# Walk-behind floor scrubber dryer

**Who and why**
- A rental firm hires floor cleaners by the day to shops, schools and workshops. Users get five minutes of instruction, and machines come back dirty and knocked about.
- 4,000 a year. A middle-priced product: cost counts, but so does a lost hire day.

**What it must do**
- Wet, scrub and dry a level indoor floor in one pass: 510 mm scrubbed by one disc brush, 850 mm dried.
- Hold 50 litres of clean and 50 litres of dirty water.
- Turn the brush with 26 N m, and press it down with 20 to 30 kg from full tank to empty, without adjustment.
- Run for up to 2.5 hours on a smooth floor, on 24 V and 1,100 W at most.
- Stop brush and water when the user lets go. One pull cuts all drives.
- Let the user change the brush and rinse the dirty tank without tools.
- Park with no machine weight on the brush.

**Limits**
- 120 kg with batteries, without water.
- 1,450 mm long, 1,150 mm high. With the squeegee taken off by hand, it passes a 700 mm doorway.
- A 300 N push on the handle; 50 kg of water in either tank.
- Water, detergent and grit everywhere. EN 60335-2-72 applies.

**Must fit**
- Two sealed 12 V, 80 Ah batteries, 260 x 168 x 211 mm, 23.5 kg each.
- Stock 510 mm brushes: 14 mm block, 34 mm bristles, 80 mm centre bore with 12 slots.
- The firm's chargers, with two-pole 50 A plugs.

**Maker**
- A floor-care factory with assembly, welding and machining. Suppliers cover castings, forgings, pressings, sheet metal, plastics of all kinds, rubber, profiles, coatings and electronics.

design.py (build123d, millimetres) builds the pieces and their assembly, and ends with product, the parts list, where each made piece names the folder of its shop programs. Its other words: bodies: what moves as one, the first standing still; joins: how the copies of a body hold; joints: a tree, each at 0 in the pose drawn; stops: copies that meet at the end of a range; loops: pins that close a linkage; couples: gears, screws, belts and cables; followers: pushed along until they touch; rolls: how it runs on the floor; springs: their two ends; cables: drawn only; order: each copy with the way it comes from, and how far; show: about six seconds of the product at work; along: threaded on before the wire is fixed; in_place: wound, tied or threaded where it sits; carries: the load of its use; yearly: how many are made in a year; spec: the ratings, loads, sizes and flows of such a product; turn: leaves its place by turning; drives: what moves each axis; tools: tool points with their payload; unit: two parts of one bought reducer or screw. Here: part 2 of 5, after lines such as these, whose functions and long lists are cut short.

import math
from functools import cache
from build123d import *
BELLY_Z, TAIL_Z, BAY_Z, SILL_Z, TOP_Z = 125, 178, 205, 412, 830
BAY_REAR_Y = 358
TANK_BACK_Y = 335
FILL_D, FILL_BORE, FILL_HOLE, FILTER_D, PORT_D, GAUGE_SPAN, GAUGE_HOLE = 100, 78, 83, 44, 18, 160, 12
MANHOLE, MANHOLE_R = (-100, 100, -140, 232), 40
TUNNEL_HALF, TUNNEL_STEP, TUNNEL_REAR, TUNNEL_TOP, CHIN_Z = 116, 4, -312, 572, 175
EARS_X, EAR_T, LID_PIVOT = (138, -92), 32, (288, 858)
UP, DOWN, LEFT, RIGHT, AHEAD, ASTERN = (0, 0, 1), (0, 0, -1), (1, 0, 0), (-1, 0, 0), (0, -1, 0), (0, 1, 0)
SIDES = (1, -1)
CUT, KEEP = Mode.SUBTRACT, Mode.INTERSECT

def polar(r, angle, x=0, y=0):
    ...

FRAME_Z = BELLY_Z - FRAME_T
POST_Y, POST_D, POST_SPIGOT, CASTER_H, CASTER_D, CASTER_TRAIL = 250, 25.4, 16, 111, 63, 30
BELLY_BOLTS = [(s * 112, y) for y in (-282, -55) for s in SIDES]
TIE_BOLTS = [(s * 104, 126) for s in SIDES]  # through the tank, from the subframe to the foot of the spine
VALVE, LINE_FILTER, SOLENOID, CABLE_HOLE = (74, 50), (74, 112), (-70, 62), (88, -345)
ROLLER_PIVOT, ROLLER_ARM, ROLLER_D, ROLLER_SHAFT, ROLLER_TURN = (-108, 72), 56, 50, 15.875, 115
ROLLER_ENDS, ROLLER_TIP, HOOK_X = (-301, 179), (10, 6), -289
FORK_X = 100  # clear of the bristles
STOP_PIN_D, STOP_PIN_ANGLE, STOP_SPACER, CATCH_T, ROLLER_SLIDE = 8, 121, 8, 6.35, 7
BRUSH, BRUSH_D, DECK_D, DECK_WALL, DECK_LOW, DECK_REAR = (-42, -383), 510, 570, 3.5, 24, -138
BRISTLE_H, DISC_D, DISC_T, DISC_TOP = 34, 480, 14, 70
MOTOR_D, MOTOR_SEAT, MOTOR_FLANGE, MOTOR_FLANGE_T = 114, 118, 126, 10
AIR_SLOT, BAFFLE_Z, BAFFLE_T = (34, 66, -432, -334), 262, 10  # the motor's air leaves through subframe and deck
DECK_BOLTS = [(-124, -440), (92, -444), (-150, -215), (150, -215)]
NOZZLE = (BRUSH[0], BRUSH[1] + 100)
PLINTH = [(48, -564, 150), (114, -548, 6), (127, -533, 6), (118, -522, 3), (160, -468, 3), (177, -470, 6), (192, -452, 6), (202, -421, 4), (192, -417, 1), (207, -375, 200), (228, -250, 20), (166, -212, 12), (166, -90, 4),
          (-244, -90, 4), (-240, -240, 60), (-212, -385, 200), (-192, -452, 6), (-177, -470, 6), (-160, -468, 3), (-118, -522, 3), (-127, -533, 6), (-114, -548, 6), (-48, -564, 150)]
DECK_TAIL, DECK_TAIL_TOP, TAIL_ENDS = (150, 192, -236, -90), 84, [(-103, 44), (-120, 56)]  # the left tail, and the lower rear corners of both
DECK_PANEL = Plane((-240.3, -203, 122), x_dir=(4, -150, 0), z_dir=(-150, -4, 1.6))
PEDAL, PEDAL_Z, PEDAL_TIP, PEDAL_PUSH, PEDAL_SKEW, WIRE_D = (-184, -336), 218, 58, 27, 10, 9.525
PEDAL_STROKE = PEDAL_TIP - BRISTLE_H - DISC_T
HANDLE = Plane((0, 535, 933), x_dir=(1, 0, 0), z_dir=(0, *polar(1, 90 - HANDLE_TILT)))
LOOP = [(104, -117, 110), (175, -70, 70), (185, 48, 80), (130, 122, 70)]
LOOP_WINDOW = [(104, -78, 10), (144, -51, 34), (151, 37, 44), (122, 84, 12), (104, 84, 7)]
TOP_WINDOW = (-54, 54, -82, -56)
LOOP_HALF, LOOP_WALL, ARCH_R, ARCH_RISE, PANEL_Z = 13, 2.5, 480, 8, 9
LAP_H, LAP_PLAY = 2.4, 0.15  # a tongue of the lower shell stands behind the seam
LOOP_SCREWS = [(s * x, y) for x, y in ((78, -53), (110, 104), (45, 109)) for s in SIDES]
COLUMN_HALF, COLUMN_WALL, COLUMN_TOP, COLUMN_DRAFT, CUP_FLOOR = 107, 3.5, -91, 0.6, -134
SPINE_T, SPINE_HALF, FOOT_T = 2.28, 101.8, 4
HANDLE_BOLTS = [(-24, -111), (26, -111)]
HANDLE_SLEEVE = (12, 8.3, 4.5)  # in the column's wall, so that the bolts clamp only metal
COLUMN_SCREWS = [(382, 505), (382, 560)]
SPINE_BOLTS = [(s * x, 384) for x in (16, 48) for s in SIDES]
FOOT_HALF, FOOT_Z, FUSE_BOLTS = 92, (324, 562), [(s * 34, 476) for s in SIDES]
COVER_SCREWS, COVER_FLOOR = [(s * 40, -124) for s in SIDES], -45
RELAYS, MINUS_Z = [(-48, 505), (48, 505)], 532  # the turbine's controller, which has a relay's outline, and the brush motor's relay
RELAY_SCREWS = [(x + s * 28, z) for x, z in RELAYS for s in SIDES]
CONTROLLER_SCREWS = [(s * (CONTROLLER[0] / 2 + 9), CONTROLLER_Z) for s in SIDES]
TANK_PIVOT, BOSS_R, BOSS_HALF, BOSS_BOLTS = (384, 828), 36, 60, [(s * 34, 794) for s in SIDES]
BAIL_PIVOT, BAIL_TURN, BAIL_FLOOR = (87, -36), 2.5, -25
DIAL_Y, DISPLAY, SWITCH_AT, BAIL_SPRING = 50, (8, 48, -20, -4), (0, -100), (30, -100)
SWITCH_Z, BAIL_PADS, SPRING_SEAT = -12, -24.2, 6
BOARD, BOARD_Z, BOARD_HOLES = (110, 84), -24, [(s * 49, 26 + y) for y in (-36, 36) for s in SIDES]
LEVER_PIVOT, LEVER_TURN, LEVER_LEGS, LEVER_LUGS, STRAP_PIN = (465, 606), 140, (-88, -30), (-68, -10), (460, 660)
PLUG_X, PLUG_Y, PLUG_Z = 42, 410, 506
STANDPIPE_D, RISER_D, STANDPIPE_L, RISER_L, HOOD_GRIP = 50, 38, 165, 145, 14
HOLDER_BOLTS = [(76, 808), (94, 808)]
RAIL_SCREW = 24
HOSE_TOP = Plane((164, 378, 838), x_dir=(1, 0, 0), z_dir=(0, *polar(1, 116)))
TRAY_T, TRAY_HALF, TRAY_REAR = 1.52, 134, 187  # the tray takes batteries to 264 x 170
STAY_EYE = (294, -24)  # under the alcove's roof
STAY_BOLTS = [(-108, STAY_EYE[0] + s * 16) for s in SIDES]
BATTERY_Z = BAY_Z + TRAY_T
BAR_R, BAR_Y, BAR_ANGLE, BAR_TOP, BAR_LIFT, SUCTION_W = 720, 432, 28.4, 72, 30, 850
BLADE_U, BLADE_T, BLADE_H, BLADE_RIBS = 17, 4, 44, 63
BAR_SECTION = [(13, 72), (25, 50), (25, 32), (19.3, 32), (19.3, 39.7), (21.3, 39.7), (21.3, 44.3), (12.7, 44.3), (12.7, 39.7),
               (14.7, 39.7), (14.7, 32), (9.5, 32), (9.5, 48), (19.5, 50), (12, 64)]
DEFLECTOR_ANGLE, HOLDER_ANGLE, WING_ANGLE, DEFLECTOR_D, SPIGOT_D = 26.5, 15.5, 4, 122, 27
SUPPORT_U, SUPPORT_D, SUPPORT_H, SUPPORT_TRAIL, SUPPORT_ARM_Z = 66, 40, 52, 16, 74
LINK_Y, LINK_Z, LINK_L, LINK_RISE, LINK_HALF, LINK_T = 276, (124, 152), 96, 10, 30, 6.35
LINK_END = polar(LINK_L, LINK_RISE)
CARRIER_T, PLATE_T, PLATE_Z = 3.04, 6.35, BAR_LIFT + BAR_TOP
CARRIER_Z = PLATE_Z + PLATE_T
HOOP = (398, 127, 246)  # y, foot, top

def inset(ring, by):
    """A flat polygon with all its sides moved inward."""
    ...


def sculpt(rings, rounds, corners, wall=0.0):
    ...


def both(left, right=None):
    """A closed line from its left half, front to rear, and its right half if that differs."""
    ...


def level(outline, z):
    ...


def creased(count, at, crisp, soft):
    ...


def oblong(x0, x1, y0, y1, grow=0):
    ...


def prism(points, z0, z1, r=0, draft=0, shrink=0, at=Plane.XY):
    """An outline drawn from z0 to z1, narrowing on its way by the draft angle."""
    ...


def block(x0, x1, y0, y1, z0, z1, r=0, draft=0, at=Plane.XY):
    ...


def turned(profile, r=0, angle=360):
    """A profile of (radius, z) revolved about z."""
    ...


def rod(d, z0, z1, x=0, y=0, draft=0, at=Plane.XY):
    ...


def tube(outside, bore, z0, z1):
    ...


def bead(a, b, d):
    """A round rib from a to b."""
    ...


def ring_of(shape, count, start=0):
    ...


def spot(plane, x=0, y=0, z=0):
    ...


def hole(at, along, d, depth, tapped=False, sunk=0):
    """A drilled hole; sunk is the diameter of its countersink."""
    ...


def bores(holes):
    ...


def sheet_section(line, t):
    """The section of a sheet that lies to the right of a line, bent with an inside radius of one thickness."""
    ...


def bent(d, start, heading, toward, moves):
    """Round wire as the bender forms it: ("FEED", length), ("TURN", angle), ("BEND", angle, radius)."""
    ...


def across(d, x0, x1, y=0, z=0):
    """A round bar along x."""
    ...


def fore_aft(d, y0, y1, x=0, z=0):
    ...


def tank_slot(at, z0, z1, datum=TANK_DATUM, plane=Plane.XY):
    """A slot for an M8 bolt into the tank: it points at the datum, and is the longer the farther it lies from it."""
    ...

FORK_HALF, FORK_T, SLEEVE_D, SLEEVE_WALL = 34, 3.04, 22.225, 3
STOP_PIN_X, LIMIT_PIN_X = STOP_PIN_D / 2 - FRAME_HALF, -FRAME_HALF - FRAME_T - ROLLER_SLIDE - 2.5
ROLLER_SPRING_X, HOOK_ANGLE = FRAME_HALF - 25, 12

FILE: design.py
SPRING_PIN_X = ROLLER_SPRING_X - 5.5
SLEEVE_HOLES = [hole((s * 20, 0, SLEEVE_D / 2), DOWN, 5, SLEEVE_D + 1) for s in SIDES]
ROLLER_HOLES = [*(hole((FORK_X + h["at"][0], 0, ROLLER_SHAFT / 2), DOWN, 5, ROLLER_SHAFT + 1) for h in SLEEVE_HOLES),
                hole((STOP_PIN_X, *polar(ROLLER_SHAFT / 2, STOP_PIN_ANGLE)), (0, *polar(-1, STOP_PIN_ANGLE)), STOP_PIN_D, ROLLER_SHAFT + 1),
                *(hole((x, 0, ROLLER_SHAFT / 2), DOWN, 5, ROLLER_SHAFT + 1) for x in (SPRING_PIN_X, LIMIT_PIN_X)),
                hole((HOOK_X, *polar(ROLLER_SHAFT / 2, HOOK_ANGLE)), (0, *polar(-1, HOOK_ANGLE)), 9.6, ROLLER_SHAFT + 1)]


def make_roller_shaft():
    (end, far), (tip, taper) = ROLLER_ENDS, ROLLER_TIP
    with BuildPart() as shaft:
        add(Plane.YZ * turned([(0, end), (tip / 2, end), (ROLLER_SHAFT / 2, end + taper), (ROLLER_SHAFT / 2, far), (0, far)]))
        add(bores(ROLLER_HOLES), mode=CUT)
    return shaft.part


HOOK_WIRE = (WIRE_D, (0, 14, 0), AHEAD, RIGHT, [("FEED", 116), ("BEND", 180, 14), ("FEED", 23)])  # it loops outward, clear of deck and tank


def make_roller_hook():
    """By it the foot pushes the shaft in, off its catch, and turns the transport roller out."""
    with BuildPart() as hook:
        add(bent(*HOOK_WIRE))
    return hook.part


def make_roller_catch():
    """A sector welded inside the right cheek. The shaft's spring drops the stop pin behind one of its flanks, which locks the roller out or in."""
    out, flank = STOP_PIN_ANGLE - ROLLER_TURN, STOP_PIN_D / 2 + 0.3
    edge = lambda r, angle, s: (*polar(r, angle, *polar(flank, angle + s * 90)), 1.5)
    middle = out + ROLLER_TURN / 2
    with BuildPart() as catch:
        add(prism([edge(13, out, 1), edge(30, out, 1), (*polar(44, middle), 24), edge(30, STOP_PIN_ANGLE, -1), edge(13, STOP_PIN_ANGLE, -1), (*polar(17.5, middle), 8)], 0, CATCH_T))
    return catch.part


def make_roller_sleeve():
    """Welded to the fork, and pinned to the shaft across the line of its load."""
    with BuildPart() as sleeve:
        add(across(SLEEVE_D, -FORK_HALF, FORK_HALF))
        add([across(SLEEVE_D - 2 * SLEEVE_WALL, -40, 40), *bores(SLEEVE_HOLES)], mode=CUT)
    return sleeve.part


def make_roller_fork():
    back, tip = SLEEVE_D / 2, ROLLER_ARM + 13
    with BuildPart() as fork:
        add(prism(sheet_section([(FORK_HALF, tip), (FORK_HALF, back), (-FORK_HALF, back), (-FORK_HALF, tip)], FORK_T), -13, 13))
        add(prism([(0, -13, 0), (tip, -13, 12), (tip, 13, 12), (0, 13, 0)], -50, 50, at=Plane.YZ), mode=KEEP)
        add(across(8.3, -50, 50, ROLLER_ARM), mode=CUT)
    return fork.part


# ================================================================ brush head
def deck_dome(wall=0):
    r = DECK_D / 2 - wall
    rim = [(r - 1.2, 67, 2.5)] if wall else [(r - 1.1, 70), (r - 2.4, 70), (r - 2.6, 73.4, 2)]  # a step runs round the top of the skirt
    return Pos(*BRUSH) * Rot(0, 0, 90) * turned([(0, DECK_LOW - wall), (r + wall / 40, DECK_LOW - wall), *rim, (r - 17, 90 - wall, 10 - wall), (170, 110 - wall, 200), (0, 110 - wall)])


GUIDE_EARS = [polar(25, PEDAL_SKEW + a, *PEDAL) for a in (90, 270)]

def make_deck():
    """A dome over the brush, with a plinth that meets the tank, a collar under the nose, a tail before each wheel, and a toe tab and a blind panel on the right."""
    w = DECK_WALL
    tab = [(BRUSH[0] - 262, BRUSH[1] - 62, 8), (BRUSH[0] - 244, BRUSH[1] - 58, 6), (BRUSH[0] - 250, BRUSH[1] + 18, 6), (BRUSH[0] - 269, BRUSH[1] + 22, 8), (BRUSH[0] - 283, BRUSH[1] - 22, 70)]
    collar = [(-600, 100), (-258, 100), (-262, 126), (-451, 126), (-469, 173), (-600, 173)]
    with BuildPart() as deck:
        add(prism(PLINTH, FRAME_Z, 180, draft=0.6, shrink=1.1))
        add(prism(PLINTH, 181, FRAME_Z - 1, draft=0.6, shrink=3.9), mode=CUT)
        add(prism(collar, -300, 300, at=Plane.YZ).fuse(prism([(-266, 100), (-156, 100), (-160, 140), (-246, 142), (-264, 124)], -300, -200, at=Plane.YZ)), mode=KEEP)
        add([deck_dome(), prism(PLINTH, DECK_LOW, FRAME_Z, draft=0.6, shrink=-0.3), prism(tab, 70, 100, draft=4), block(*DECK_TAIL, DECK_LOW, DECK_TAIL_TOP, draft=0.6)])
        add([deck_dome(w), prism(PLINTH, DECK_LOW - 5, FRAME_Z - w, draft=0.6, shrink=w - 0.4), prism(tab, 66, 100 - w, draft=4, shrink=w),
             prism(oblong(*DECK_TAIL), 0, DECK_TAIL_TOP - w, draft=0.6, shrink=w - 0.3)], mode=CUT)
        add(prism([(DECK_REAR - 60, 0), (0, 0), (0, 200), (DECK_REAR - 3.5, 200), (DECK_REAR - 1, 62)], -400, 400, at=Plane.YZ)
            .intersect(block(-DECK_TAIL[1], DECK_TAIL[1] - 8, -300, 10, 0, 200, draft=-0.6)), mode=CUT)
        add([prism([(DECK_REAR - 58, 0), (0, 0), (0, 200), (y - 2.5, 200), (y, z), (DECK_REAR - 56, z + 2)], 0, s * 400, at=Plane.YZ) for (y, z), s in zip(TAIL_ENDS, SIDES)], mode=CUT)
        add(prism(both([(33, -18, 10), (35, 30, 0)]), -0.9, 4, at=DECK_PANEL), mode=CUT)
        add([rod(d, FRAME_Z + 1, FRAME_Z - w - 1, *at, draft=2) for places, d in ((DECK_BOLTS, 7), ([CABLE_HOLE], 16), ([NOZZLE], 8.2), ([PEDAL], WIRE_D + 0.8), (GUIDE_EARS, 5.8),
                                                                                     ([b for b in BELLY_BOLTS if b[1] < DECK_REAR], 30)) for at in places], mode=CUT)
        add([prism(window, FRAME_Z + 1, FRAME_Z - w - 1, 12, 2) for window in (oblong(*AIR_SLOT), oblong(BRUSH[0], BRUSH[0], BRUSH[1], BRUSH[1], MOTOR_FLANGE / 2 + 2))], mode=CUT)
    return deck.part


def make_motor_baffle():
    """Parts the tunnel, so that the motor's fan draws from the battery bay and blows out under the deck."""
    with BuildPart() as baffle:
        add(prism(BAFFLE_PLAN, 0, BAFFLE_T))
        add([rod(d, -1, BAFFLE_T + 1, *at) for d, at in BAFFLE_HOLES], mode=CUT)
    return baffle.part


def make_baffle_wall():
    """Shuts the tunnel's rear from the bay's floor up to the baffle."""
    with BuildPart() as wall:
        add(prism(BAFFLE_WALL, 0, BAFFLE_T))
    return wall.part


BAFFLE_HALF = TUNNEL_HALF - TUNNEL_STEP + 1
BAFFLE_PLAN = both([(84, -521, 20), (110, -476, 40), (BAFFLE_HALF, -435, 60), (BAFFLE_HALF, TUNNEL_REAR, 3)])
BAFFLE_WALL = both([(BAFFLE_HALF, BAY_Z - 12, 3), (BAFFLE_HALF, BAFFLE_Z, 3)])
BAFFLE_HOLES = [(MOTOR_D - 1, BRUSH), (10, CABLE_HOLE)]

# The brush hangs in a gimbal, and lies flat on the floor however the machine pitches
BOSS_D, BOSS_Z, SHAFT_D, KEY_W, KEY_TOP, KEY_Z = 38.1, (72, 108), 20, 6, 12.5, (74.5, 106.5)
BOSS_BORE, BOSS_CHAMFER, KEYWAY_TOP = SHAFT_D + 0.03, 0.5, KEY_TOP + 0.3
GIMBAL_Z, GIMBAL_D, GIMBAL_BORE, GIMBAL_H, GIMBAL_TILT = 94, 53.975, 38.9, 16, (2.7, 3)
GIMBAL_PIN, GIMBAL_PRESS, GIMBAL_RUN = 8, 7.97, 8.1
HUB_PLATE, HUB_TOP, HUB_EAR, LUG_R, SNAP_R, SNAP_Z, CROWN_R = 78, 103, 40, 54, 40, 56, 62
STAR_SLOTS, SNAP_ANGLE, SNAP_LIP = 12, 90, 1.5
TROUGH_R, TROUGH_HOLE, TROUGH_HOLES = 116, 16, 24
BOSS_PIN_HOLES = [hole((0, s * BOSS_D / 2, GIMBAL_Z), (0, -s, 0), GIMBAL_PRESS, 12) for s in SIDES]
GIMBAL_HOLES = [hole((*polar(GIMBAL_D / 2, 90 * k), 0), (*polar(-1, 90 * k), 0), GIMBAL_RUN if k % 2 else GIMBAL_PRESS, 10) for k in range(4)]
HUB_HOLES = [hole((s * (HUB_EAR + 0.5), 0, GIMBAL_Z), (-s, 0, 0), GIMBAL_RUN, 16) for s in SIDES]


def make_hub_boss():
    """Keyed to the 20 mm shaft (DIN 6885, 6 x 6); it carries the gimbal's inner pins."""
    with BuildPart() as boss:
        add(tube(BOSS_D, BOSS_BORE, *BOSS_Z))
        chamfer(boss.edges().filter_by(GeomType.CIRCLE), BOSS_CHAMFER)
        add([block(0, KEYWAY_TOP, -KEY_W / 2, KEY_W / 2, *BOSS_Z), *bores(BOSS_PIN_HOLES)], mode=CUT)
    return boss.part


def make_gimbal_ring():
    """Rocks on the boss until its edge meets it, and carries the drive hub on two pins across."""
    with BuildPart() as gimbal:
        add(tube(GIMBAL_D, GIMBAL_BORE, -GIMBAL_H / 2, GIMBAL_H / 2))
        add(bores(GIMBAL_HOLES), mode=CUT)
    return gimbal.part


def make_drive_hub(drilled=True):
    """Its bell centres the brush from 10 off, six lugs drive it and three barbed arms carry it."""
    z, r, w = HUB_PLATE, GIMBAL_D / 2 + 0.31, 3.2
    with BuildPart() as hub:
        add(turned([(r, z), (55.5, z, 1), (55.8, DISC_TOP, 1), (CROWN_R + 0.4, DISC_TOP), (CROWN_R + 10.4, 56), (CROWN_R + 13, 56), (CROWN_R + 12.9, 58.4), (CROWN_R + 2, DISC_TOP + w, 2),
                    (59, DISC_TOP + w, 1), (58.6, z + w, 3), (r + 3.6, z + w), (r + 3.3, HUB_TOP), (r + 0.8, HUB_TOP), (r + 0.25, HUB_TOP - 0.6)]))
        add(ring_of(block(r + 1, HUB_EAR, -9, 9, z + 1, HUB_TOP, 1.5, 0.6), 2))
        add(ring_of(block(r + 3.6, HUB_EAR - 3.4, -5.6, 5.6, HUB_TOP + 1, z + w, 1, 0.6), 2), mode=CUT)
        add([lug for s in SIDES for lug in ring_of(block(34, LUG_R, -2.2, 2.2, z + 1, SNAP_Z + 1, 1.5, 0.6), 3, SNAP_ANGLE + s * 45)])
        add(turned([(48.4, z + 1), (48.6, DISC_TOP + 1), (50.8, DISC_TOP + 1), (51, z + 1)]))
        arm = [(SNAP_R - 3.7, z + 1), (SNAP_R - 3.1, SNAP_Z - 5.4), (SNAP_R - 1.6, SNAP_Z - 5.4), (SNAP_R + 0.7, SNAP_Z - 1.4), (SNAP_R + 0.7, SNAP_Z - 0.8), (SNAP_R - 0.25, SNAP_Z + 0.1), (SNAP_R - 0.55, z + 1)]
        add(ring_of(prism(arm, -6, 6, at=Plane.XZ).intersect(block(30, 50, -5.5, 5.5, z + 2, SNAP_Z - 6, draft=1)).solid(), 3, SNAP_ANGLE))
        add(ring_of(block(SNAP_R - 0.7, SNAP_R + 5, -6.5, 6.5, z - 0.5, z + 6, draft=-2), 3, SNAP_ANGLE), mode=CUT)
        if drilled:
            add(bores(HUB_HOLES), mode=CUT)
    return hub.part


def make_brush_disc():
    """The block of a 510 mm disc brush with a star centre, whose ridged teeth turn the lugs into the slots from any angle.

    The hub's barbs hold it by a short lip, behind which the bore opens. Water drips into its trough, is flung under the overhanging wall
    and runs out through the holes at the wall's foot, inside the bristles. The holes, 10 deep, in which its tufts are stapled are left undrawn"""
    r, z, top = DISC_D / 2, BRISTLE_H, BRISTLE_H + DISC_T
    slot = both([(2.5, SNAP_Z - 1), (2.5, DISC_TOP - 8), (15, DISC_TOP + 0.5)])
    with BuildPart() as disc:
        add(turned([(SNAP_R, SNAP_Z), (CROWN_R - 4, SNAP_Z, 2), (72, z, 3), (r, z), (r - 0.3, top, 3), (TROUGH_R + 6, top), (TROUGH_R + 1, top + 9, 2), (TROUGH_R - 8, top + 9), (TROUGH_R - 8, top + 7),
                    (TROUGH_R - 3, top + 6), (TROUGH_R, z + 9), (CROWN_R + 19.3, z + 9, 2), (CROWN_R, DISC_TOP, 2), (SNAP_R + 2, DISC_TOP), (SNAP_R + 2, SNAP_Z + SNAP_LIP + 3), (SNAP_R, SNAP_Z + SNAP_LIP)]))
        add(ring_of(prism(slot, 30, LUG_R + 0.5, at=Plane.YZ), STAR_SLOTS, SNAP_ANGLE + 45) + ring_of(rod(TROUGH_HOLE, z + 10, z - 1, TROUGH_R + 1 - TROUGH_HOLE / 2, draft=-2), TROUGH_HOLES), mode=CUT)
    return disc.part


def make_bristles():
    """The tufts flare to the scrubbing width; the inner rows are one ring."""
    root, tip = DISC_D / 2 - 8, BRUSH_D / 2 - 5.5
    tuft = Solid.make_loft([Wire.make_circle(5.5, Plane((tip, 0, 0))), Wire.make_circle(4, Plane((root, 0, BRISTLE_H)))], True)
    with BuildPart() as bristles:
        add(turned([(135, 0), (tip - 1, 0), (root - 1, BRISTLE_H), (130, BRISTLE_H)]))
        add(ring_of(tuft, 120, 1.5))
    return bristles.part


PEDAL_PIN_Z = FRAME_Z - DECK_WALL - 2
PEDAL_HOLE = hole((WIRE_D / 2, 0, PEDAL_PIN_Z), RIGHT, 4, WIRE_D + 1)
STEM_WIRE = (WIRE_D, (0, 0, PEDAL_TIP), UP, RIGHT, [("FEED", PEDAL_Z - PEDAL_TIP - 14), ("BEND", 90, 14), ("FEED", 32 - WIRE_D / 2)])
TREAD_WIRE = (WIRE_D, (-18, WIRE_D / 2, PEDAL_Z), ASTERN, RIGHT, [("FEED", 37 - WIRE_D / 2), ("BEND", 180, 14), ("FEED", 74), ("BEND", 180, 14), ("FEED", 37 - WIRE_D / 2)])


def make_pedal_stem():
    with BuildPart() as stem:
        add(bent(*STEM_WIRE))
        add(bores([PEDAL_HOLE]), mode=CUT)
    return stem.part


def make_pedal_tread():
    with BuildPart() as tread:
        add(bent(*TREAD_WIRE))
    return tread.part


GUIDE_FLOOR = 62


def make_pedal_guide():
    """A cup under the deck that seats the pedal's spring; its slots keep the stem from turning."""
    top, slot = FRAME_Z - DECK_WALL, PEDAL_PIN_Z - PEDAL_STROKE - PEDAL_PUSH - 2
    with BuildPart() as guide:
        add([block(-19, 19, -32, 32, top, top - 3, 9, 1), rod(27.6, top, GUIDE_FLOOR - 3, draft=1), block(-17.6, 17.6, -5, 5, top, slot - 2.6, 2, 1)])
        add([rod(22.2, top + 1, GUIDE_FLOOR, draft=1), block(-15, 15, -2.5, 2.5, top + 1, slot, draft=0.6), rod(WIRE_D + 0.6, GUIDE_FLOOR + 1, GUIDE_FLOOR - 4, draft=1)], mode=CUT)
        with Locations((0, 25, top), (0, -25, top)):
            Hole(2.75)
    return guide.part


# ================================================================ squeegee
ARC_CENTRE = (0, BAR_Y - BAR_R)


def on_bar(angle, u=0, z=0):
    """The place on the raised bar at an angle toward the left: y points astern of the bar, z = 0 is the blades' edge."""
    return Pos(*ARC_CENTRE, BAR_LIFT) * Rot(0, 0, -angle) * Pos(0, BAR_R + u, z)


def curved(section, half_angle):
    """A section of (astern, up) swept along the bar's arc, about the arc's centre."""
    return Rot(0, 0, 90 - half_angle) * turned([(BAR_R + u, *rest) for u, *rest in section], angle=2 * half_angle)


BAR_HOLES = [hole((0, BAR_R, BAR_TOP), DOWN, SPIGOT_D + 5, 19),
             *(hole((*polar(BAR_R, 90 + s * a), BAR_TOP), DOWN, 6, 12, True) for a in (WING_ANGLE, HOLDER_ANGLE, DEFLECTOR_ANGLE) for s in SIDES)]


def make_squeegee_bar():
    with BuildPart() as bar:
        add(curved(both(BAR_SECTION), BAR_ANGLE))
        add(bores(BAR_HOLES), mode=CUT)
    return bar.part


def blade_head(u):
    """The head of a blade, which slides into the bar's groove."""
    return curved(oblong(u - 4, u + 4, BLADE_H - 4, BLADE_H), BAR_ANGLE)


BLADE_ANGLE = math.degrees(math.asin(SUCTION_W / 2 / (BAR_R + BLADE_U)))


def make_front_blade():
    """Its grooves let water and air in under it; its tips lie back toward the rear blade and shut the ends."""
    face, back = BAR_R - BLADE_U - BLADE_T / 2, BAR_R - BLADE_U + BLADE_T / 2
    left, right = ([polar(r, 90 + s * a) for r, a in ((face, 31), (BAR_R + 8.5, BLADE_ANGLE), (BAR_R + 13, BLADE_ANGLE), (back, 30.9))] for s in SIDES)
    with BuildPart() as strip:
        with BuildSketch():
            with BuildLine():
                Polyline(left)
                Polyline(right)
                ThreePointArc(left[0], (0, face), right[0])
                ThreePointArc(left[-1], (0, back), right[-1])
            make_face()
        extrude(amount=BLADE_H - 4)
        add(blade_head(-BLADE_U))
        groove = prism([(face - 1, -1), (face + 6, -1), (face + 6, 3), (face + 1.5, 3), (face + 1.5, 24), (face - 1, 24)], -1.2, 1.2, at=Plane.YZ)
        add([Rot(0, 0, (k - BLADE_RIBS // 2) * 0.98) * groove for k in range(BLADE_RIBS)], mode=CUT)
    return strip.part


def make_rear_blade():
    with BuildPart() as strip:
        add([curved(oblong(BLADE_U - BLADE_T / 2, BLADE_U + BLADE_T / 2, 0, BLADE_H - 4), BLADE_ANGLE), blade_head(BLADE_U)])
    return strip.part


BLOCK_END = BAR_R * math.radians(BAR_ANGLE - DEFLECTOR_ANGLE) + 1
DEFLECTOR_Z = BAR_TOP + 10


def end_block(side):
    """Shuts the end of the bar and the gap between the blades, traps them and carries the deflector wheel."""
    outer, inner = [(15.6, BAR_TOP + 3, 3), (29, 51, 3), (29.4, 26, 0)], [(13.8, BAR_TOP, 0), (25.9, 50.2, 0), (26.4, 25, 0)]
    with BuildPart() as cap:
        add(prism(both(outer), -40, 40, at=Plane.YZ))
        add(block(-side * 26, side * (BLOCK_END + 4), -50, 50, 26, 80, draft=1), mode=KEEP)
        add(prism(both(inner), -40, 40, at=Plane.YZ).intersect(block(-side * 39, side * (BLOCK_END + 1), -50, 50, 24, 80, draft=1)), mode=CUT)
        add([block(side * 20, side * 40, s * BLADE_U - 3, s * BLADE_U + 2.4, 25, BLADE_H + 0.3, draft=0.6) for s in SIDES], mode=CUT)
        add(block(side * (BLOCK_END + 1.2), side * (BLOCK_END + 3.8), -14.2, 13.6, 27, 9, draft=0.6))
        add(turned([(0, BAR_TOP + 2), (8.6, BAR_TOP + 2), (8.4, DEFLECTOR_Z), (6.4, DEFLECTOR_Z), (6.2, DEFLECTOR_Z + 18, 0.6), (0, DEFLECTOR_Z + 18)]))
        add(turned([(0, BAR_TOP - 1), (5.2, BAR_TOP - 1), (5, DEFLECTOR_Z - 3), (3.5, DEFLECTOR_Z - 2), (3.25, DEFLECTOR_Z + 19), (0, DEFLECTOR_Z + 19)]), mode=CUT)
    return cap.part


def make_left_end_block():
    return end_block(1)


def make_right_end_block():
    return end_block(-1)


def make_deflector():
    r = DEFLECTOR_D / 2
    with BuildPart() as wheel:
        add(turned([(6.7, 0), (r, 0, 2), (r - 0.5, 27, 1.5), (r - 4, 27, 1.5), (r - 4.8, 3.5, 3), (10.4, 3.5, 2), (10, 17.5), (6.5, 17.5)]))
    return wheel.part


SUPPORT_HALF = 14
SUPPORT_SIDE = [(-38, 38, 0), (-26, 38, 0), (-25.6, 50.2, 0), (-13.4, BAR_TOP, 0), (13.4, BAR_TOP, 0), (25.6, 50.2, 0), (33, 50.2, 0), (46, 62, 0), (90, 62, 0),
                (90, SUPPORT_ARM_Z, 0), (53, SUPPORT_ARM_Z, 4), (32, 94, 12), (-35, 94, 8)]


def make_roller_holder():
    """A saddle on the bar, with an arm astern for the stem of a swivel caster."""
    z = SUPPORT_ARM_Z - 3
    room = [(-35.2, 37, 0), (-33, 5, 0), (90, 5, 0), (90, z, 0), (51.8, z, 7), (30.8, 91, 9), (-32.2, 91, 5)]
    with BuildPart() as holder:
        add(prism(SUPPORT_SIDE, -20, 20, at=Plane.YZ))
        add(block(-SUPPORT_HALF, SUPPORT_HALF, -39, SUPPORT_U + 16, 13, 100, 11, 0.6), mode=KEEP)
        add(prism(room, -20, 20, at=Plane.YZ).intersect(block(-11, 11, -36, SUPPORT_U + 13, 4, 100, 8, 0.6)), mode=CUT)
        add(rod(13, 92, BAR_TOP, draft=1))
        add([rod(7.2, 95, BAR_TOP - 1, draft=0.6), rod(8.5, z + 4, z - 1, 0, SUPPORT_U, 1)], mode=CUT)
    return holder.part


def make_hose_spigot():
    """A soft plug in the bar, which takes the cuff of a 38 mm suction hose."""
    with BuildPart() as spigot:
        add(turned([(SPIGOT_D / 2, -13), (15.7, -13), (16.6, -11), (16.75, 0), (19, 0), (18.6, 36), (16.2, 36), (15.8, 5), (SPIGOT_D / 2 + 0.3, 2)]))
    return spigot.part


CARRIER_PINS = [(LINK_Y + LINK_END[0], z + LINK_END[1]) for z in LINK_Z]
CARRIER_Y = (CARRIER_PINS[0][0] - 13, HOOP[0] + 9)
WING_SCREWS = [polar(BAR_R, 90 - s * WING_ANGLE, *ARC_CENTRE) for s in SIDES]


def make_carrier():
    """A channel that hangs on the links, welded onto the carrier plate."""
    z, half, (y, top) = CARRIER_Z, LINK_HALF, CARRIER_PINS[1]
    front, rear = CARRIER_Y
    cheek = [(front, z - 1, 0), (rear, z - 1, 0), (rear, HOOP[1] + 12, 8), (y + 11, top + 9, 8), (front, top + 9, 10)]
    with BuildPart() as carrier:
        add(prism(sheet_section([(half, 190), (half, z), (-half, z), (-half, 190)], CARRIER_T), -rear, -front, at=Plane.XZ))
        add(prism(cheek, -50, 50, at=Plane.YZ), mode=KEEP)
        add([*(across(8.2, -50, 50, *at) for at in CARRIER_PINS), across(4.3, -50, 50, *HOOP[:2])], mode=CUT)
    return carrier.part


def make_carrier_plate():
    """The bar is clamped in its two open slots, and breaks away from them."""
    x, (front, rear) = WING_SCREWS[0][0], CARRIER_Y
    plan = both([(LINK_HALF + 4, front - 5, 6), (x + 15, rear, 12), (x + 15, 448, 5), (x + 3.4, 448, 4), (x + 3.4, 426.8, 3.3), (x - 3.4, 426.8, 3.3),
                 (x - 3.4, 448, 4), (21, 448, 5), (21, 424, 6), (10, 412, 6)])
    with BuildPart() as plate:
        add(prism(plan, PLATE_Z, CARRIER_Z))
    return plate.part


def make_link():
    with BuildPart() as link:
        with BuildSketch():
            with Locations((LINK_L / 2, 0)):
                SlotCenterToCenter(LINK_L, 22)
            with Locations((0, 0), (LINK_L, 0)):
                Circle(4.125, mode=CUT)
        extrude(amount=LINK_T)
    return link.part


YOKE_TOP, HORN_HALF = 165, 11.4
YOKE_HOLES = [hole((LINK_HALF, LINK_Y - POST_Y, z), RIGHT, 8.1, 2 * LINK_HALF + 1) for z in LINK_Z]


def make_yoke(drilled=True):
    """Swings on the post; its horn, a hollow box, meets the heads of two bolts."""
    plan = [(-12, -8, 0), (12, -8, 0), (LINK_HALF - 0.2, 12, 5), (LINK_HALF - 0.2, 40, 5), (0.2 - LINK_HALF, 40, 5), (0.2 - LINK_HALF, 12, 5)]
    top, waist = YOKE_TOP + 9, (CASTER_H + YOKE_TOP) / 2 + 4
    with BuildPart() as yoke:
        add(prism(plan, CASTER_H, YOKE_TOP, draft=0.5))
        add(prism(plan, YOKE_TOP + 1, CASTER_H + 3.5, draft=0.5, shrink=3.4), mode=CUT)
        add(block(-HORN_HALF, HORN_HALF, 6, 53, CASTER_H, top - 1, 4, 0.5))
        add(block(3.5 - HORN_HALF, HORN_HALF - 3.5, 6, 49.4, top, CASTER_H + 3.5, 1.5, 0.5), mode=CUT)
        add(rod(POST_D + 8.4, CASTER_H, top, draft=0.5))
        add([rod(POST_D + 0.8, CASTER_H - 1, waist, draft=0.5), rod(POST_D + 0.8, top + 1, waist, draft=0.5)], mode=CUT)
        if drilled:
            add(bores(YOKE_HOLES), mode=CUT)
    return yoke.part


HOOP_TIP = 9  # its ends spring 8 into the carrier, and its bends leave it 1 of side play
HOOP_WIRE = (4, (LINK_HALF + 1 - HOOP_TIP, *HOOP[:2]), LEFT, UP, [("FEED", HOOP_TIP), ("BEND", 98, 8), ("FEED", 92), ("BEND", 164, 26.37), ("FEED", 92), ("BEND", 98, 8), ("FEED", HOOP_TIP)])


def make_lifting_hoop():
    with BuildPart() as hoop:
        add(bent(*HOOP_WIRE))
    return hoop.part


# ================================================================ lid, caps and rails
LID_Z, LID_WALL, TRAY, TRAY_Z, GASKET_T, GASKET_W = TOP_Z + 1, 3.5, (-111, 111, -52, 243), 852, 6, 16
LID_EDGE = [(51, -244), (61, -240), (80, -234), (105, -216), (138, -177), (159, -116), (163, 60), (161, 290), (140, 312)]
LID_CROWN = [(44, -188), (54, -184), (70, -178), (87, -166), (113, -137), (133, -92), (137, 60), (136, 286), (122, 304)]
LID_DIP, LID_BAND = [(-82, 884, 0), (-42, 861, 12), (296, 884, 0), (296, 900, 0), (-82, 900, 0)], 1.2


def lid_top(y):
    return 872 + y / 40


def lid_body(wall=0):
    lines = [level([(p.X, p.Y) for p in inset(both(LID_EDGE), -0.8)], LID_Z - 24), both(level(LID_EDGE, LID_Z + 4)),
             both([(x - (x - u) * share, y - (y - v) * share, 856 + y / 40) for (x, y), (u, v), share in zip(LID_EDGE, LID_CROWN, (0.45, 0.45, 0.44, 0.4, 0.34, 0.26, 0.24, 0.24, 0.3))]),
             both([(x, y, lid_top(y)) for x, y in LID_CROWN])]
    corners = list(map(min, creased(len(LID_EDGE), {0, 1}, 3, 40), creased(len(LID_EDGE), {2, 7, 8}, 9, 40)))  # the tank's raised band runs on over the front
    return sculpt(lines, [6, 3, 4, 6], [corners] * 4, wall)


LID_HOLES = [hole((EARS_X[0] - EAR_T / 2, *LID_PIVOT), RIGHT, 8.3, 14), hole((-160, *LID_PIVOT), LEFT, 8.3, 160 + EARS_X[1] + EAR_T / 2 + 12)]


def make_lid(drilled=True):
    """With a raised band on the nose, a tray whose rims fall toward it, and a rib below that presses into the gasket."""
    w, (y, z) = LID_WALL, LID_PIVOT
    notches = [oblong(EARS_X[0] - EAR_T / 2 - 5, 200, y - 35, 340), oblong(EARS_X[1] - EAR_T / 2 - 5, EARS_X[1] + EAR_T / 2 + 5, y - 35, 340)]
    dents = lambda by: [prism(oblong(*TRAY), TRAY_Z - by, 890, 22, -14, 6 - by * 0.8), *(prism(n, 800, 890, 6, -1, -by) for n in notches),
                        prism(LID_DIP, -200, 200, shrink=-by, at=Plane.YZ)]
    rib = prism(oblong(*MANHOLE), TOP_Z + GASKET_T - 1.8, 880, MANHOLE_R, -0.7, -9).cut(prism(oblong(*MANHOLE), TOP_Z, 881, MANHOLE_R, 0.7, -7))
    with BuildPart() as lid:
        add(lid_body().fuse(lid_body(-LID_BAND).intersect(block(-56, 56, -300, 0, LID_Z - 10, 890, draft=12)).solid()).cut(*dents(0)))
        add(lid_body(w).cut(*dents(w)).cut(rib), mode=CUT)
        add(prism([(-300, 790), (340, 790), (340, LID_Z + 38), (y + 5, LID_Z), (-300, LID_Z)], -200, 200, at=Plane.YZ), mode=CUT)
        add([bead((x, -237.6, 839.6), (x, -220, 850), 4.5) for x in (-32, 0, 32)] + [bead((-70, at, TRAY_Z - 0.6), (70, at, TRAY_Z - 0.6), 4) for at in (20, 94, 168)])
        if drilled:
            add(bores(LID_HOLES), mode=CUT)
    return lid.part


def make_lid_gasket():
    """A flange of foam, with a collar that grips in the manhole."""
    with BuildPart() as gasket:
        add([prism(oblong(*MANHOLE), 0, GASKET_T, MANHOLE_R, 2, -GASKET_W), prism(oblong(*MANHOLE), 0, -9, MANHOLE_R, 2, -1.2)])
        add(prism(oblong(*MANHOLE), -10, GASKET_T + 1, MANHOLE_R, 2, 4), mode=CUT)
    return gasket.part


GASKET_D, STANDPIPE_STUB = 112, 3


def make_turbine_gasket():
    with BuildPart() as gasket:
        with BuildSketch():
            Circle(GASKET_D / 2)
            Circle(STANDPIPE_D / 2, mode=CUT)
        extrude(amount=GASKET_T)
    return gasket.part


def make_fill_cap():
    """A dished plug with a grip bar, whose rim snaps over the neck's bead; the small hole lets air into the tank."""
    r, plug = FILL_D / 2, FILL_BORE / 2
    with BuildPart() as cap:
        add(turned([(0, 3), (plug - 2.4, 3), (plug - 2.2, -8), (plug - 0.8, -8), (plug - 0.25, -5), (plug - 0.15, 2.8), (r + 0.5, 2.8), (r + 5, 8.5),
                    (r + 10.4, 8.5, 2), (r + 10.55, 3.9), (r + 10.1, 3), (r + 10.9, 0.3), (r + 13, 0.3), (r + 12.4, 11, 4), (r + 3.5, 11, 3), (r - 3, 5.5, 5), (0, 5.5)]))
        for wall, foot, mode in ((0, 4, Mode.ADD), (2.4, -9, CUT)):
            arch = prism([(-r, -10, 0), (r, -10, 0), (r, 10 - wall, 0), (0, 23 - wall, 120), (-r, 10 - wall, 0)], -12, 12, at=Plane.XZ)
            add(arch.intersect(prism(oblong(1 - r, r - 1, -9, 9), foot, 30, 8, 7, wall / 3)), mode=mode)
        add(rod(2, 7, 2, 0, 30, 1), mode=CUT)
    return cap.part


def make_fill_neck():
    """Spin-welded round the filling hole."""
    r, bore = FILL_D / 2, FILL_BORE / 2
    with BuildPart() as neck:
        add(turned([(bore - 0.04, -6), (FILL_HOLE / 2 - 0.2, -6), (FILL_HOLE / 2 - 0.1, 0), (r + 9.7, 0), (r + 9.8, 2.6), (r + 10.45, 4),
                    (r + 10.4, 5.8), (r + 9.6, 6.8), (r + 7.4, 6.8), (r + 7.2, 2.8), (bore + 0.6, 2.8), (bore + 0.05, 2.2)]))
    return neck.part


NECK_D, NECK_H = 56, 18


def make_filter_neck():
    """Spin-welded into the tank; the tank is drained and rinsed through it."""
    r = FILTER_D / 2
    with BuildPart() as neck:
        add(turned([(r - 3, -5), (r - 0.1, -5), (r, 0.2), (NECK_D / 2, 0.2), (NECK_D / 2, NECK_H), (NECK_D / 2 - 4.5, NECK_H), (NECK_D / 2 - 4.5, 3.5), (r - 3, 3.5)]))
    return neck.part


def make_filter_cap():
    with BuildPart() as cap:
        add(turned([(0, NECK_H + 2.4), (NECK_D / 2 - 3, NECK_H + 2.4), (NECK_D / 2 - 2.6, NECK_H), (NECK_D / 2, NECK_H), (NECK_D / 2, 4), (NECK_D / 2 + 2.6, 4), (NECK_D / 2 + 2.9, NECK_H + 2.4), (35, NECK_H + 2.4), (36.4, 2), (39.4, 2), (37.6, NECK_H + 5.4, 3), (0, NECK_H + 5.4)]))
        add(ring_of(block(36.6, 41, -6, 6, 2, 17, 1.5, 2), 8))
    return cap.part


def make_rail():
    """Hooks for a mop or a bottle catch in the slots behind it. The head of a second screw, under it, keeps it from turning."""
    with BuildPart() as rail:
        add(block(-49, 49, -19, 19, 0.4, 19, 6, 5))
        fillet(rail.edges().group_by(Axis.Z)[-1], 3)
        add([block(-46.5, 46.5, -16.5, 16.5, 0, 16.5, 3.5, 5), block(-39, 39, -25, 25, 0, 7, draft=10)], mode=CUT)
        add([rod(17, 17, 0.4, RAIL_SCREW, draft=1), rod(15.4, 17, 0.4, -RAIL_SCREW, draft=1)])
        add([rod(12, 20, 4, RAIL_SCREW, draft=1), rod(8.3, 4.5, 0, RAIL_SCREW, draft=1), rod(10.5, 0, 16.5, -RAIL_SCREW, draft=1)], mode=CUT)
    return rail.part


CUFF_D = 50
HOLDER_HOLES = [hole((x, TANK_BACK_Y + 4, z), AHEAD, 8.1, 6) for x, z in HOLDER_BOLTS]

def make_hose_holder(drilled=True):
    """Carries the top of the tank on astern, round the cuff of the drain hose."""
    y = TANK_BACK_Y
    plan = [(66, y, 1.5), (98, y, 0), (107, y + 1.4, 0), (117.5, y + 6, 0), (119, y - 6, 0), (150, y - 6, 0), (168, y - 30, 3), (184, y - 30, 6), (216, 372, 40), (216, 422, 22), (113, 422, 22), (113, y + 8, 2), (102, y + 4, 4), (66, y + 4, 1.5)]
    room = [(116.3, 325, 0), (150, 290, 0), (173.5, 290, 0), (212.7, 373, 37), (212.7, 418.7, 19), (116.3, 418.7, 19)]
    tank = [level([(140, 250), (x, 250), (x, rear - 22), (x - 18, rear), (140, rear)], z) for x, rear, z in ((224, 376, 786), (166, 337, TOP_Z))]
    with BuildPart() as holder:
        add(prism(plan, 796, TOP_Z + 3.4, draft=0.6))
        add([prism(room, 790, TOP_Z + 0.4, draft=0.6), Solid.make_loft([Wire.make_polygon(line) for line in tank], True)], mode=CUT)
        add(Pos(HOSE_TOP.origin.X, HOSE_TOP.origin.Y + 3, TOP_Z - 1) * Solid.extrude(Face(Wire([Edge.make_ellipse(CUFF_D / 2 + 0.2, CUFF_D / 2 + 4)])), (0, 0, 6)), mode=CUT)
        add(block(HOSE_TOP.origin.X - 21, HOSE_TOP.origin.X + 21, 385, 430, 840, 790, draft=0.6), mode=CUT)
        if drilled:
            add(bores(HOLDER_HOLES), mode=CUT)
    return holder.part


CUFF_H = 62


def make_drain_cap():
    """A stopper on a tether, whose ring sits round the cuff."""
    r = CUFF_D / 2 + 3
    with BuildPart() as cap:
        add(turned([(0, CUFF_H + 2), (r - 6.6, CUFF_H + 2), (r - 6.4, CUFF_H - 8), (r - 4.6, CUFF_H - 8), (r - 3.9, CUFF_H), (r + 2, CUFF_H), (r + 2, CUFF_H + 5, 2), (0, CUFF_H + 5)]))
        add(tube(2 * r + 7, 2 * r, 12, 17))
        add(across(CUFF_H - 8, -5, 5, r + 6, CUFF_H / 2 + 8.5).cut(across(CUFF_H - 14, -6, 6, r + 6, CUFF_H / 2 + 8.5), block(-9, 9, -30, r + 0.5, 0, 90)))
    return cap.part


BOSS_HOLES = [hole((BOSS_HALF, *TANK_PIVOT), RIGHT, 10.2, 2 * BOSS_HALF + 1), *(hole((x, TANK_BACK_Y, z), ASTERN, 9, 7) for x, z in BOSS_BOLTS)]
BOSS_RIM = [(TANK_BACK_Y - 40, 778), (TANK_BACK_Y + 16, 778), (TANK_PIVOT[0] + 26, 816), (TANK_PIVOT[0] + 80, 816)]


def make_hinge_boss(drilled=True):
    y, z = TANK_PIVOT
    side = [(TANK_BACK_Y, 770, 0), (y + BOSS_R + 0.6, 770, 0), (y + BOSS_R - 0.6, z + BOSS_R, BOSS_R - 1), (TANK_BACK_Y + 22, z + BOSS_R, 20), (TANK_BACK_Y + 0.6, z + 6, 8)]
    with BuildPart() as boss:
        for wall, mode in ((0, Mode.ADD), (4, CUT)):
            add(prism(side, -70, 70, shrink=wall, at=Plane.YZ).intersect(block(wall - BOSS_HALF, BOSS_HALF - wall, 300, 450, 770, 880, draft=0.6)), mode=mode)
        add(prism([*BOSS_RIM, (y + 80, 760), (TANK_BACK_Y - 40, 760)], -70, 70, at=Plane.YZ), mode=CUT)
        if drilled:
            add(bores(BOSS_HOLES), mode=CUT)
    return boss.part


# ================================================================ console
ASTERN_PLANE = Plane((0, 0, 0), x_dir=(0, 0, 1), z_dir=ASTERN)  # outlines on it are (z, x)
LEAD_WINDOW = (-40, 66, 428, 462)


def column_half(y):
    return COLUMN_HALF - (y - BAY_REAR_Y) * math.tan(math.radians(COLUMN_DRAFT))


def on_handle(y, z):
    return spot(HANDLE, 0, y, z)[1:]


def web_holes():
    """What passes through both the spine and its foot: bolts, and the leads' window."""
    screws = [*FUSE_BOLTS, *RELAY_SCREWS, (0, MINUS_Z)]
    return [*(fore_aft(5.5, 350, 360, *at) for at in screws), *(tank_slot(at, -360, -350, (0, BAY_Z), Plane.XZ) for at in SPINE_BOLTS), block(*LEAD_WINDOW, -360, -350, 12, at=Plane.XZ)]


def make_spine_foot():
    """Two struts, welded to the spine, that lead the push on the handle down to the subframe's tie bolts."""
    t, back, z, (x, y), (low, top) = FOOT_T, BAY_REAR_Y - SPINE_T, BATTERY_Z, TIE_BOLTS[0], FOOT_Z
    leg = sheet_section([(x + 14, z), (FOOT_HALF - t, z), (FOOT_HALF - t, top)], t)
    side = [(back + 1, low, 0), (back + 1, top, 0), (335, top, 8), (312, 410, 40), (y - 15, 240, 20), (y - 15, z - 1, 0), (y + 56, z - 1, 0), (y + 56, 222, 10), (342, low, 6)]
    with BuildPart() as foot:
        add(prism(sheet_section([(-FOOT_HALF, 340), (-FOOT_HALF, back), (FOOT_HALF, back), (FOOT_HALF, 340)], t), low, top))
        add([prism([(s * u, *rest) for u, *rest in leg], -345, -100, at=Plane.XZ) for s in SIDES])
        add(prism(side, -130, 130, at=Plane.YZ), mode=KEEP)
        add([*web_holes(), *(Pos(*at) * block(-4.5, 4.5, -5.5, 5.5, z - 1, z + t + 1, 4.5) for at in TIE_BOLTS)], mode=CUT)
    return foot.part


def make_stay_bracket():
    """Under the recovery tank, for the upper eye of the stay."""
    y, z = STAY_EYE
    with BuildPart() as bracket:
        add(prism(sheet_section([(-TRAY_HALF, -40), (-TRAY_HALF, 0), (STAY_BOLTS[0][0] + 11, 0)], SPINE_T), -y - 26, -y + 26, at=Plane.XZ))
        add(prism([(y - 26, 1, 0), (y - 26, -12, 8), (y - 12, -35, 9), (y + 12, -35, 9), (y + 26, -12, 8), (y + 26, 1, 0)], -140, -90, at=Plane.YZ), mode=KEEP)
        add([across(6.3, -140, -120, y, z), *(rod(6.6, 1, -4, *at) for at in STAY_BOLTS)], mode=CUT)
    return bracket.part


def make_spine():
    """The steel upright inside the column: it carries handle and tank hinge, and its closed web shelters the relay and both controllers."""
    t, front, foot = SPINE_T, BAY_REAR_Y - SPINE_T, SILL_Z + 6
    side = [(front - 1, foot, 0), (396, foot, 4), (398, 575, 20), (416, 600, 20), (420, 722, 30), (*on_handle(42, -112), 8), (*on_handle(40, -96), 5), (*on_handle(-38, -96), 5),
            (*on_handle(-41, -196), 12), (366, 790, 10), (366, 750, 0), (front - 1, 750, 0)]
    with BuildPart() as spine:
        add(prism(sheet_section([(SPINE_HALF, 520), (SPINE_HALF, front), (-SPINE_HALF, front), (-SPINE_HALF, 520)], t), foot, 930))
        add(prism(side, -120, 120, at=Plane.YZ), mode=KEEP)
        add(prism(both([(60, FOOT_Z[0], 10), (84, foot, 0)]), -BAY_REAR_Y, -front, at=Plane.XZ))
        add([*(fore_aft(5.5, 350, 360, *at) for at in CONTROLLER_SCREWS), *web_holes(), across(10.3, -120, 120, *TANK_PIVOT),
             *(across(9, -120, 120, *on_handle(*at)) for at in HANDLE_BOLTS), *(across(6.4, -120, 120, *at) for at in COLUMN_SCREWS)], mode=CUT)
    return spine.part


def column_body(wall=0):
    side = [(290, 370), (402, 370), (403, 566), (424, 590), (428, 718), (496, 826), (540, 896), (290, 1000)]
    back = [(290, 370), (PLUG_Y, 370), (PLUG_Y, 564), (442, 586), (444, 716), (514, 820), (560, 888), (290, 1000)]
    lines = [[(s * (column_half(y) if line is side else x), y, z) for (y, z), x in zip(line, (92, 92, 92, 92, 88, 60, 50, 60))] for s, line in ((-1, side), (-1, back), (1, back), (1, side))]
    return sculpt(lines, [7, 6, 6, 7], 10, wall)


LUG_HALF = 11.9
PLUG_SCREWS = [(PLUG_X, PLUG_Z + z) for z in (12, 31)]
COLUMN_HOLES = [hole((COLUMN_HALF, *at), RIGHT, d, 8, sunk=dish) for at, d, dish in [(TANK_PIVOT, 10.5, 0), *((on_handle(*b), HANDLE_SLEEVE[0] + 0.3, 19) for b in HANDLE_BOLTS), *((b, 5.5, 0) for b in COLUMN_SCREWS)]]
COLUMN_HOLES += [hole((-COLUMN_HALF, *h["at"][1:]), LEFT, h["d"], 8, sunk=h["sunk"]) for h in COLUMN_HOLES] + [hole((x + s * 12, *LEVER_PIVOT), (-s, 0, 0), d, 25) for x, s, d in zip(LEVER_LUGS, (-1, 1), (8.2, 7.8))]


def make_column(drilled=True):
    """A shell round the spine, open to the front, with the lugs of the lift lever and the window of the battery leads."""
    w, (y, z) = COLUMN_WALL, LEVER_PIVOT
    lug = [(430, z - 19, 0), (y + 18, z - 18, 16), (y + 18, z + 10, 16), (430, z + 52, 0)]
    lugs = lambda by: [prism(lug, x - 15, x + 15, shrink=by, at=Plane.YZ).intersect(block(500, 700, x - LUG_HALF + by, x + LUG_HALF - by, 425, 490, draft=0.8, at=ASTERN_PLANE)).solid() for x in LEVER_LUGS]
    stop = lambda by: block(664 + by, 680 - by, LEVER_LEGS[1] - 10 + by, LEVER_LEGS[1] + 10 - by, 432, y - 13 - by, 5 - by, 2, ASTERN_PLANE)
    edge = [(BAY_REAR_Y + 1, SILL_Z + 0.6), (620, SILL_Z + 4), on_handle(160, COLUMN_TOP), on_handle(-50, COLUMN_TOP), (*on_handle(-57, -200), 14), (BAY_REAR_Y + 1, 800)]
    pads = [block(at - 8, at + 8, s * SPINE_HALF, s * COLUMN_HALF, 420, 350, draft=0.6, at=ASTERN_PLANE) for s in SIDES for _, at in COLUMN_SCREWS]
    with BuildPart() as column:
        add(column_body().fuse(*lugs(0), stop(0)))
        add(column_body(w).fuse(*lugs(w), stop(w)).cut(*pads), mode=CUT)
        add([rod(9, PLUG_Y - 1, 400.5, z, x, 1, ASTERN_PLANE) for x, z in PLUG_SCREWS])
        add(prism(edge, -120, 120, at=Plane.YZ), mode=KEEP)
        add([block(400, 446, PLUG_X - 32, PLUG_X + 32, PLUG_Y + 1, 400, 10, 2, ASTERN_PLANE), *(rod(2.9, PLUG_Y + 1, 400, z, x, 0.6, ASTERN_PLANE) for x, z in PLUG_SCREWS),
             rod(24, 445, 400, 574, PLUG_X, 1, ASTERN_PLANE)], mode=CUT)
        if drilled:
            add(bores(COLUMN_HOLES), mode=CUT)
    return column.part


def make_column_cover():
    """Shuts the column's front above the tank; the hinge boss lies in its pocket. Drawn in the handle's frame."""
    half = 101.6
    crown = [(-half, -30, 0), (1 - half, -50.5, 0), (-70, -63, 60), (70, -63, 60), (half - 1, -50.5, 0), (half, -30, 0)]
    with BuildPart() as cover:
        for wall, mode in ((0, Mode.ADD), (3, CUT)):
            body = prism(crown, -210, -80, shrink=wall).intersect(block(-120, 120, -196 + wall, COLUMN_TOP - wall, 30, 70, draft=0.6, at=Plane.XZ)).solid()
            add(body.cut(block(-66 - wall, 66 + wall, -230, -114 + wall, 3 - COVER_FLOOR - wall, 70, 10 + wall, -22, Plane.XZ)), mode=mode)
        add([block(-120, 120, COVER_FLOOR, 0, -220, -80), block(-BOSS_HALF - 2, BOSS_HALF + 2, -230, -142, 40, 70, 4, -1, Plane.XZ),
             *(rod(5.5, 44, 50, *at, -1, Plane.XZ) for at in COVER_SCREWS)], mode=CUT)
    return cover.part


def arch_z(y, z=0):
    return math.sqrt((ARCH_R + z) ** 2 - y * y) - ARCH_R + ARCH_RISE


def arched(z0, z1):
    """The layer of the handle's arch between two heights over its parting."""
    layer = Rot(0, 0, 65) * turned(oblong(ARCH_R + min(z0, z1), ARCH_R + max(z0, z1), -260, 260), angle=50)
    return Plane.YZ * (Pos(0, ARCH_RISE - ARCH_R) * layer)


def arch_edges(shape, z):
    return [e for e in shape.edges() if all(abs((e @ t).Z - arch_z((e @ t).Y, z)) < 0.01 for t in (0, 0.5, 1))]


def loop_layer(way, wall, low, high):
    """The loop with its spokes between two heights, drafted upward (1) or downward (-1) and moved inward by a wall."""
    windows = [prism(w, -way * 30, way * 50, 8, -0.6, 0.3 - wall) for w in (LOOP_WINDOW, [(-x, *r) for x, *r in LOOP_WINDOW], oblong(*TOP_WINDOW))]
    return prism(both(LOOP), -way * 30, way * 45, draft=0.6, shrink=wall - 0.3).cut(*windows).intersect(arched(low, high)).solid()


def loop_half(way, wall=0):
    """The upper (1) or lower (-1) half of the loop, or with a wall the room in it."""
    top = way * (LOOP_HALF - wall)
    half = loop_layer(way, wall, -way * wall, top)
    return half.fillet(10 - wall, arch_edges(half, top))


PANEL = [(-60, -34), (60, -34), (54, 92), (-54, 92)]
FLUTE, FLUTE_DEPTH = [(76, -38), (88, -38), (88, 78), (76, 78)], 4


def spoke_flutes(wall, top):
    """The flutes along both spokes, or with a wall what lies round them."""
    return [prism([(s * x, y) for x, y in FLUTE], 4, 24, 5, -12, -wall).intersect(arched(LOOP_HALF - FLUTE_DEPTH - wall, top)).solid() for s in SIDES]


def make_handle_top():
    """The loop's upper shell, with the sunk panel and the bosses that carry the board."""
    with BuildPart() as shell:
        add(loop_half(1))
        add([loop_half(1, LOOP_WALL), loop_layer(1, LOOP_WALL / 2, -1, LAP_H + LAP_PLAY)], mode=CUT)
        add(prism(PANEL, PANEL_Z - 3, 30, 12, -20, -2).intersect(arched(-20, LOOP_HALF - 1)))
        add([rod(9, arch_z(y, LOOP_HALF - 1.4), arch_z(y) - 3, x, y, 1) for x, y in LOOP_SCREWS] + [rod(7.6, PANEL_Z - 2, BOARD_Z + 1.6, x, y, 0.8) for x, y in BOARD_HOLES])
        add([Pos(*SWITCH_AT) * block(-8, 8, -1, 1, 9.6, SWITCH_Z + 10, draft=1), rod(8.6, 9.4, SPRING_SEAT, *BAIL_SPRING, 2)])
        add([bead((s * 150, y, arch_z(y, LOOP_HALF) + 0.8), (s * 182, y, arch_z(y, LOOP_HALF) + 0.8), 3) for s in SIDES for y in (-24, 0, 24)], mode=CUT)
        add([bead(*((x, y, arch_z(y, LOOP_HALF) + 0.8) for y in (-114, -86)), 3) for x in (-54, -18, 18, 54)], mode=CUT)
        add(spoke_flutes(LOOP_WALL, LOOP_HALF - 1))
        add(spoke_flutes(0, LOOP_HALF + 1), mode=CUT)
        add([prism(PANEL, PANEL_Z, 30, 12, -20), rod(10.4, PANEL_Z + 1, 0, 0, DIAL_Y, 1), block(*DISPLAY, PANEL_Z + 1, 0, 1.5, 1),
             *(rod(3.3, arch_z(y) - 4, arch_z(y) + 9.5, x, y, 0.6) for x, y in LOOP_SCREWS), *(rod(2.4, BOARD_Z, BOARD_Z + 12, x, y, 0.6) for x, y in BOARD_HOLES)], mode=CUT)
    return shell.part


CUP_HALF = 99.3
PRESS_NUTS = {8: 11, 5: 7.5}  # their holes by thread
CUP_HOLES = [*(hole((s * (CUP_HALF + 1), *at), (-s, 0, 0), d, 8) for s in SIDES for at, d in [*((b, PRESS_NUTS[8]) for b in HANDLE_BOLTS), (BAIL_PIVOT, 6.1)]),
             *(hole((x, COVER_FLOOR, z), ASTERN, PRESS_NUTS[5], 6) for x, z in COVER_SCREWS)]


def cup(wall=0):
    """The part of the handle that holds the board and plugs into the column."""
    side = [(COVER_FLOOR + 0.5, CUP_FLOOR, 5), (36, CUP_FLOOR, 5), (44, COLUMN_TOP + 2, 4), (62, COLUMN_TOP + 4, 6), (102, -36, 14), (104, 30, 0), (COVER_FLOOR - 1.2, 30, 0)]
    return prism(side, -110, 110, shrink=wall, at=Plane.YZ).intersect(prism(oblong(-CUP_HALF + 0.4, CUP_HALF - 0.4, -80, 140), CUP_FLOOR - 1, 40, 0, -0.6, wall)).solid()


def make_handle_bottom(drilled=True):
    with BuildPart() as shell:
        add([loop_half(-1), loop_layer(1, LOOP_WALL / 2 + LAP_PLAY, -1, LAP_H), cup().intersect(arched(-200, -3)).solid()])
        add([loop_half(-1, LOOP_WALL), cup(3)], mode=CUT)
        add([rod(13.6, arch_z(y) - 16, arch_z(y) - 3, x, y, 1).intersect(arched(1.2 - LOOP_HALF, 20)).solid() for x, y in LOOP_SCREWS])
        add(Pos(*SWITCH_AT) * block(-12, 12, -5.2, 5.2, SWITCH_Z - 2.6, SWITCH_Z + 3, 1, 1))
        add(Pos(*SWITCH_AT) * block(-10.05, 10.05, -3.25, 3.25, SWITCH_Z, SWITCH_Z + 4, draft=-1), mode=CUT)
        add([*(rod(9, -40, arch_z(y) - 5.5, x, y, 0.6) for x, y in LOOP_SCREWS), *(rod(4.5, arch_z(y) - 6, 20, x, y, -1) for x, y in LOOP_SCREWS),
             rod(5, -30, 0, *SWITCH_AT, 1), rod(10, -30, 0, *BAIL_SPRING, 1), rod(36, CUP_FLOOR - 1, CUP_FLOOR + 4, 0, 0, 1)], mode=CUT)
        if drilled:
            add(bores(CUP_HOLES), mode=CUT)
    return shell.part


BAIL_INNER = [(107, -86, 8), (149, -54, 40), (157, 38, 44), (126, 78, 10), (101.5, 78, 0), (101.5, 140, 0)]
BAIL_HOLES = [hole((s * 108, *BAIL_PIVOT), (-s, 0, 0), 6.2, 8) for s in SIDES]
BAIL_BLADE = [(-89.5, -22), (-85.3, -22), (-58.6, COLUMN_TOP + 0.05), (-62.6, COLUMN_TOP + 0.05)]


def make_bail(drilled=True):
    """The dead-man's bail: a trough under the loop, with a frame that rests on the column."""
    floor, rim = BAIL_FLOOR - 3, -10
    with BuildPart() as bail:
        for wall, mode in ((0, Mode.ADD), (3, CUT)):
            dish = prism(both(LOOP), 20, -60, draft=1, shrink=wall - 4.5).intersect(arched(floor + wall, rim + wall)).solid()
            add(dish.fillet(10 - wall, arch_edges(dish, floor + wall)), mode=mode)
        add([prism(both(BAIL_INNER), -50, 20, draft=0.8), block(-220, 220, 99, 160, 20, -70, draft=0.6), block(-32, 32, -140, -109, -24, 20, draft=-20)], mode=CUT)
        add([block(s * 101.5, s * 105.5, BAIL_PIVOT[0] - 8.5, BAIL_PIVOT[0] + 10, BAIL_FLOOR, BAIL_PIVOT[1] - 8, 1, 0.6).intersect(arched(-200, BAIL_FLOOR - 1)).solid() for s in SIDES])
        blade = prism(BAIL_BLADE, -130, 130, at=Plane.YZ).intersect(arched(-200, BAIL_FLOOR)).solid()
        frame = prism(both([(103, -20, 0), (91, -84, 10), (60, COLUMN_TOP, 60)]), 40, 120, at=Plane.XZ)
        add([*blade.intersect(frame), *(rod(d, BAIL_PADS - 5, BAIL_PADS, *at, 2) for at, d in ((SWITCH_AT, 4), (BAIL_SPRING, 8.6)))])
        add(prism(both([(80, -10, 0), (70, -68, 8)]), 40, 99, at=Plane.XZ).intersect(block(-100, 100, -90, -30, -80, 0, draft=-1)), mode=CUT)
        add(rod(5, BAIL_PADS + 1, BAIL_PADS - 4, *BAIL_SPRING, 2), mode=CUT)
        if drilled:
            add(bores(BAIL_HOLES), mode=CUT)
    return bail.part


KNOB_Z, KNOB_SEAT = 2.4, 4


KNOB_HOLES = [hole((0, 0, KNOB_SEAT), UP, 5.7, 15)]


def make_knob(drilled=True):
    """A pointer knob for a split 6 mm shaft with an 18-tooth knurl; its bore closes the split by 0.3."""
    with BuildPart() as knob:
        add([turned([(0, 0), (21, 0), (20.7, 9, 3), (0, 11)]), prism([(-5.8, -20), (5.8, -20), (4.8, 20), (-4.8, 20)], 4, 26, 3.4, 2)])
        add(turned([(5.4, -1), (18.6, -1), (18.2, 6.6), (5.7, 7.9)]), mode=CUT)
        add([rod(17.4, -1, KNOB_SEAT), rod(5.6, 3, 23, draft=0.6), *(block(-2.6, 2.6, s * 5.6, s * 17, 5, 23.5, 1, 2) for s in SIDES)], mode=CUT)
        if drilled:
            add(bores(KNOB_HOLES), mode=CUT)
    return knob.part
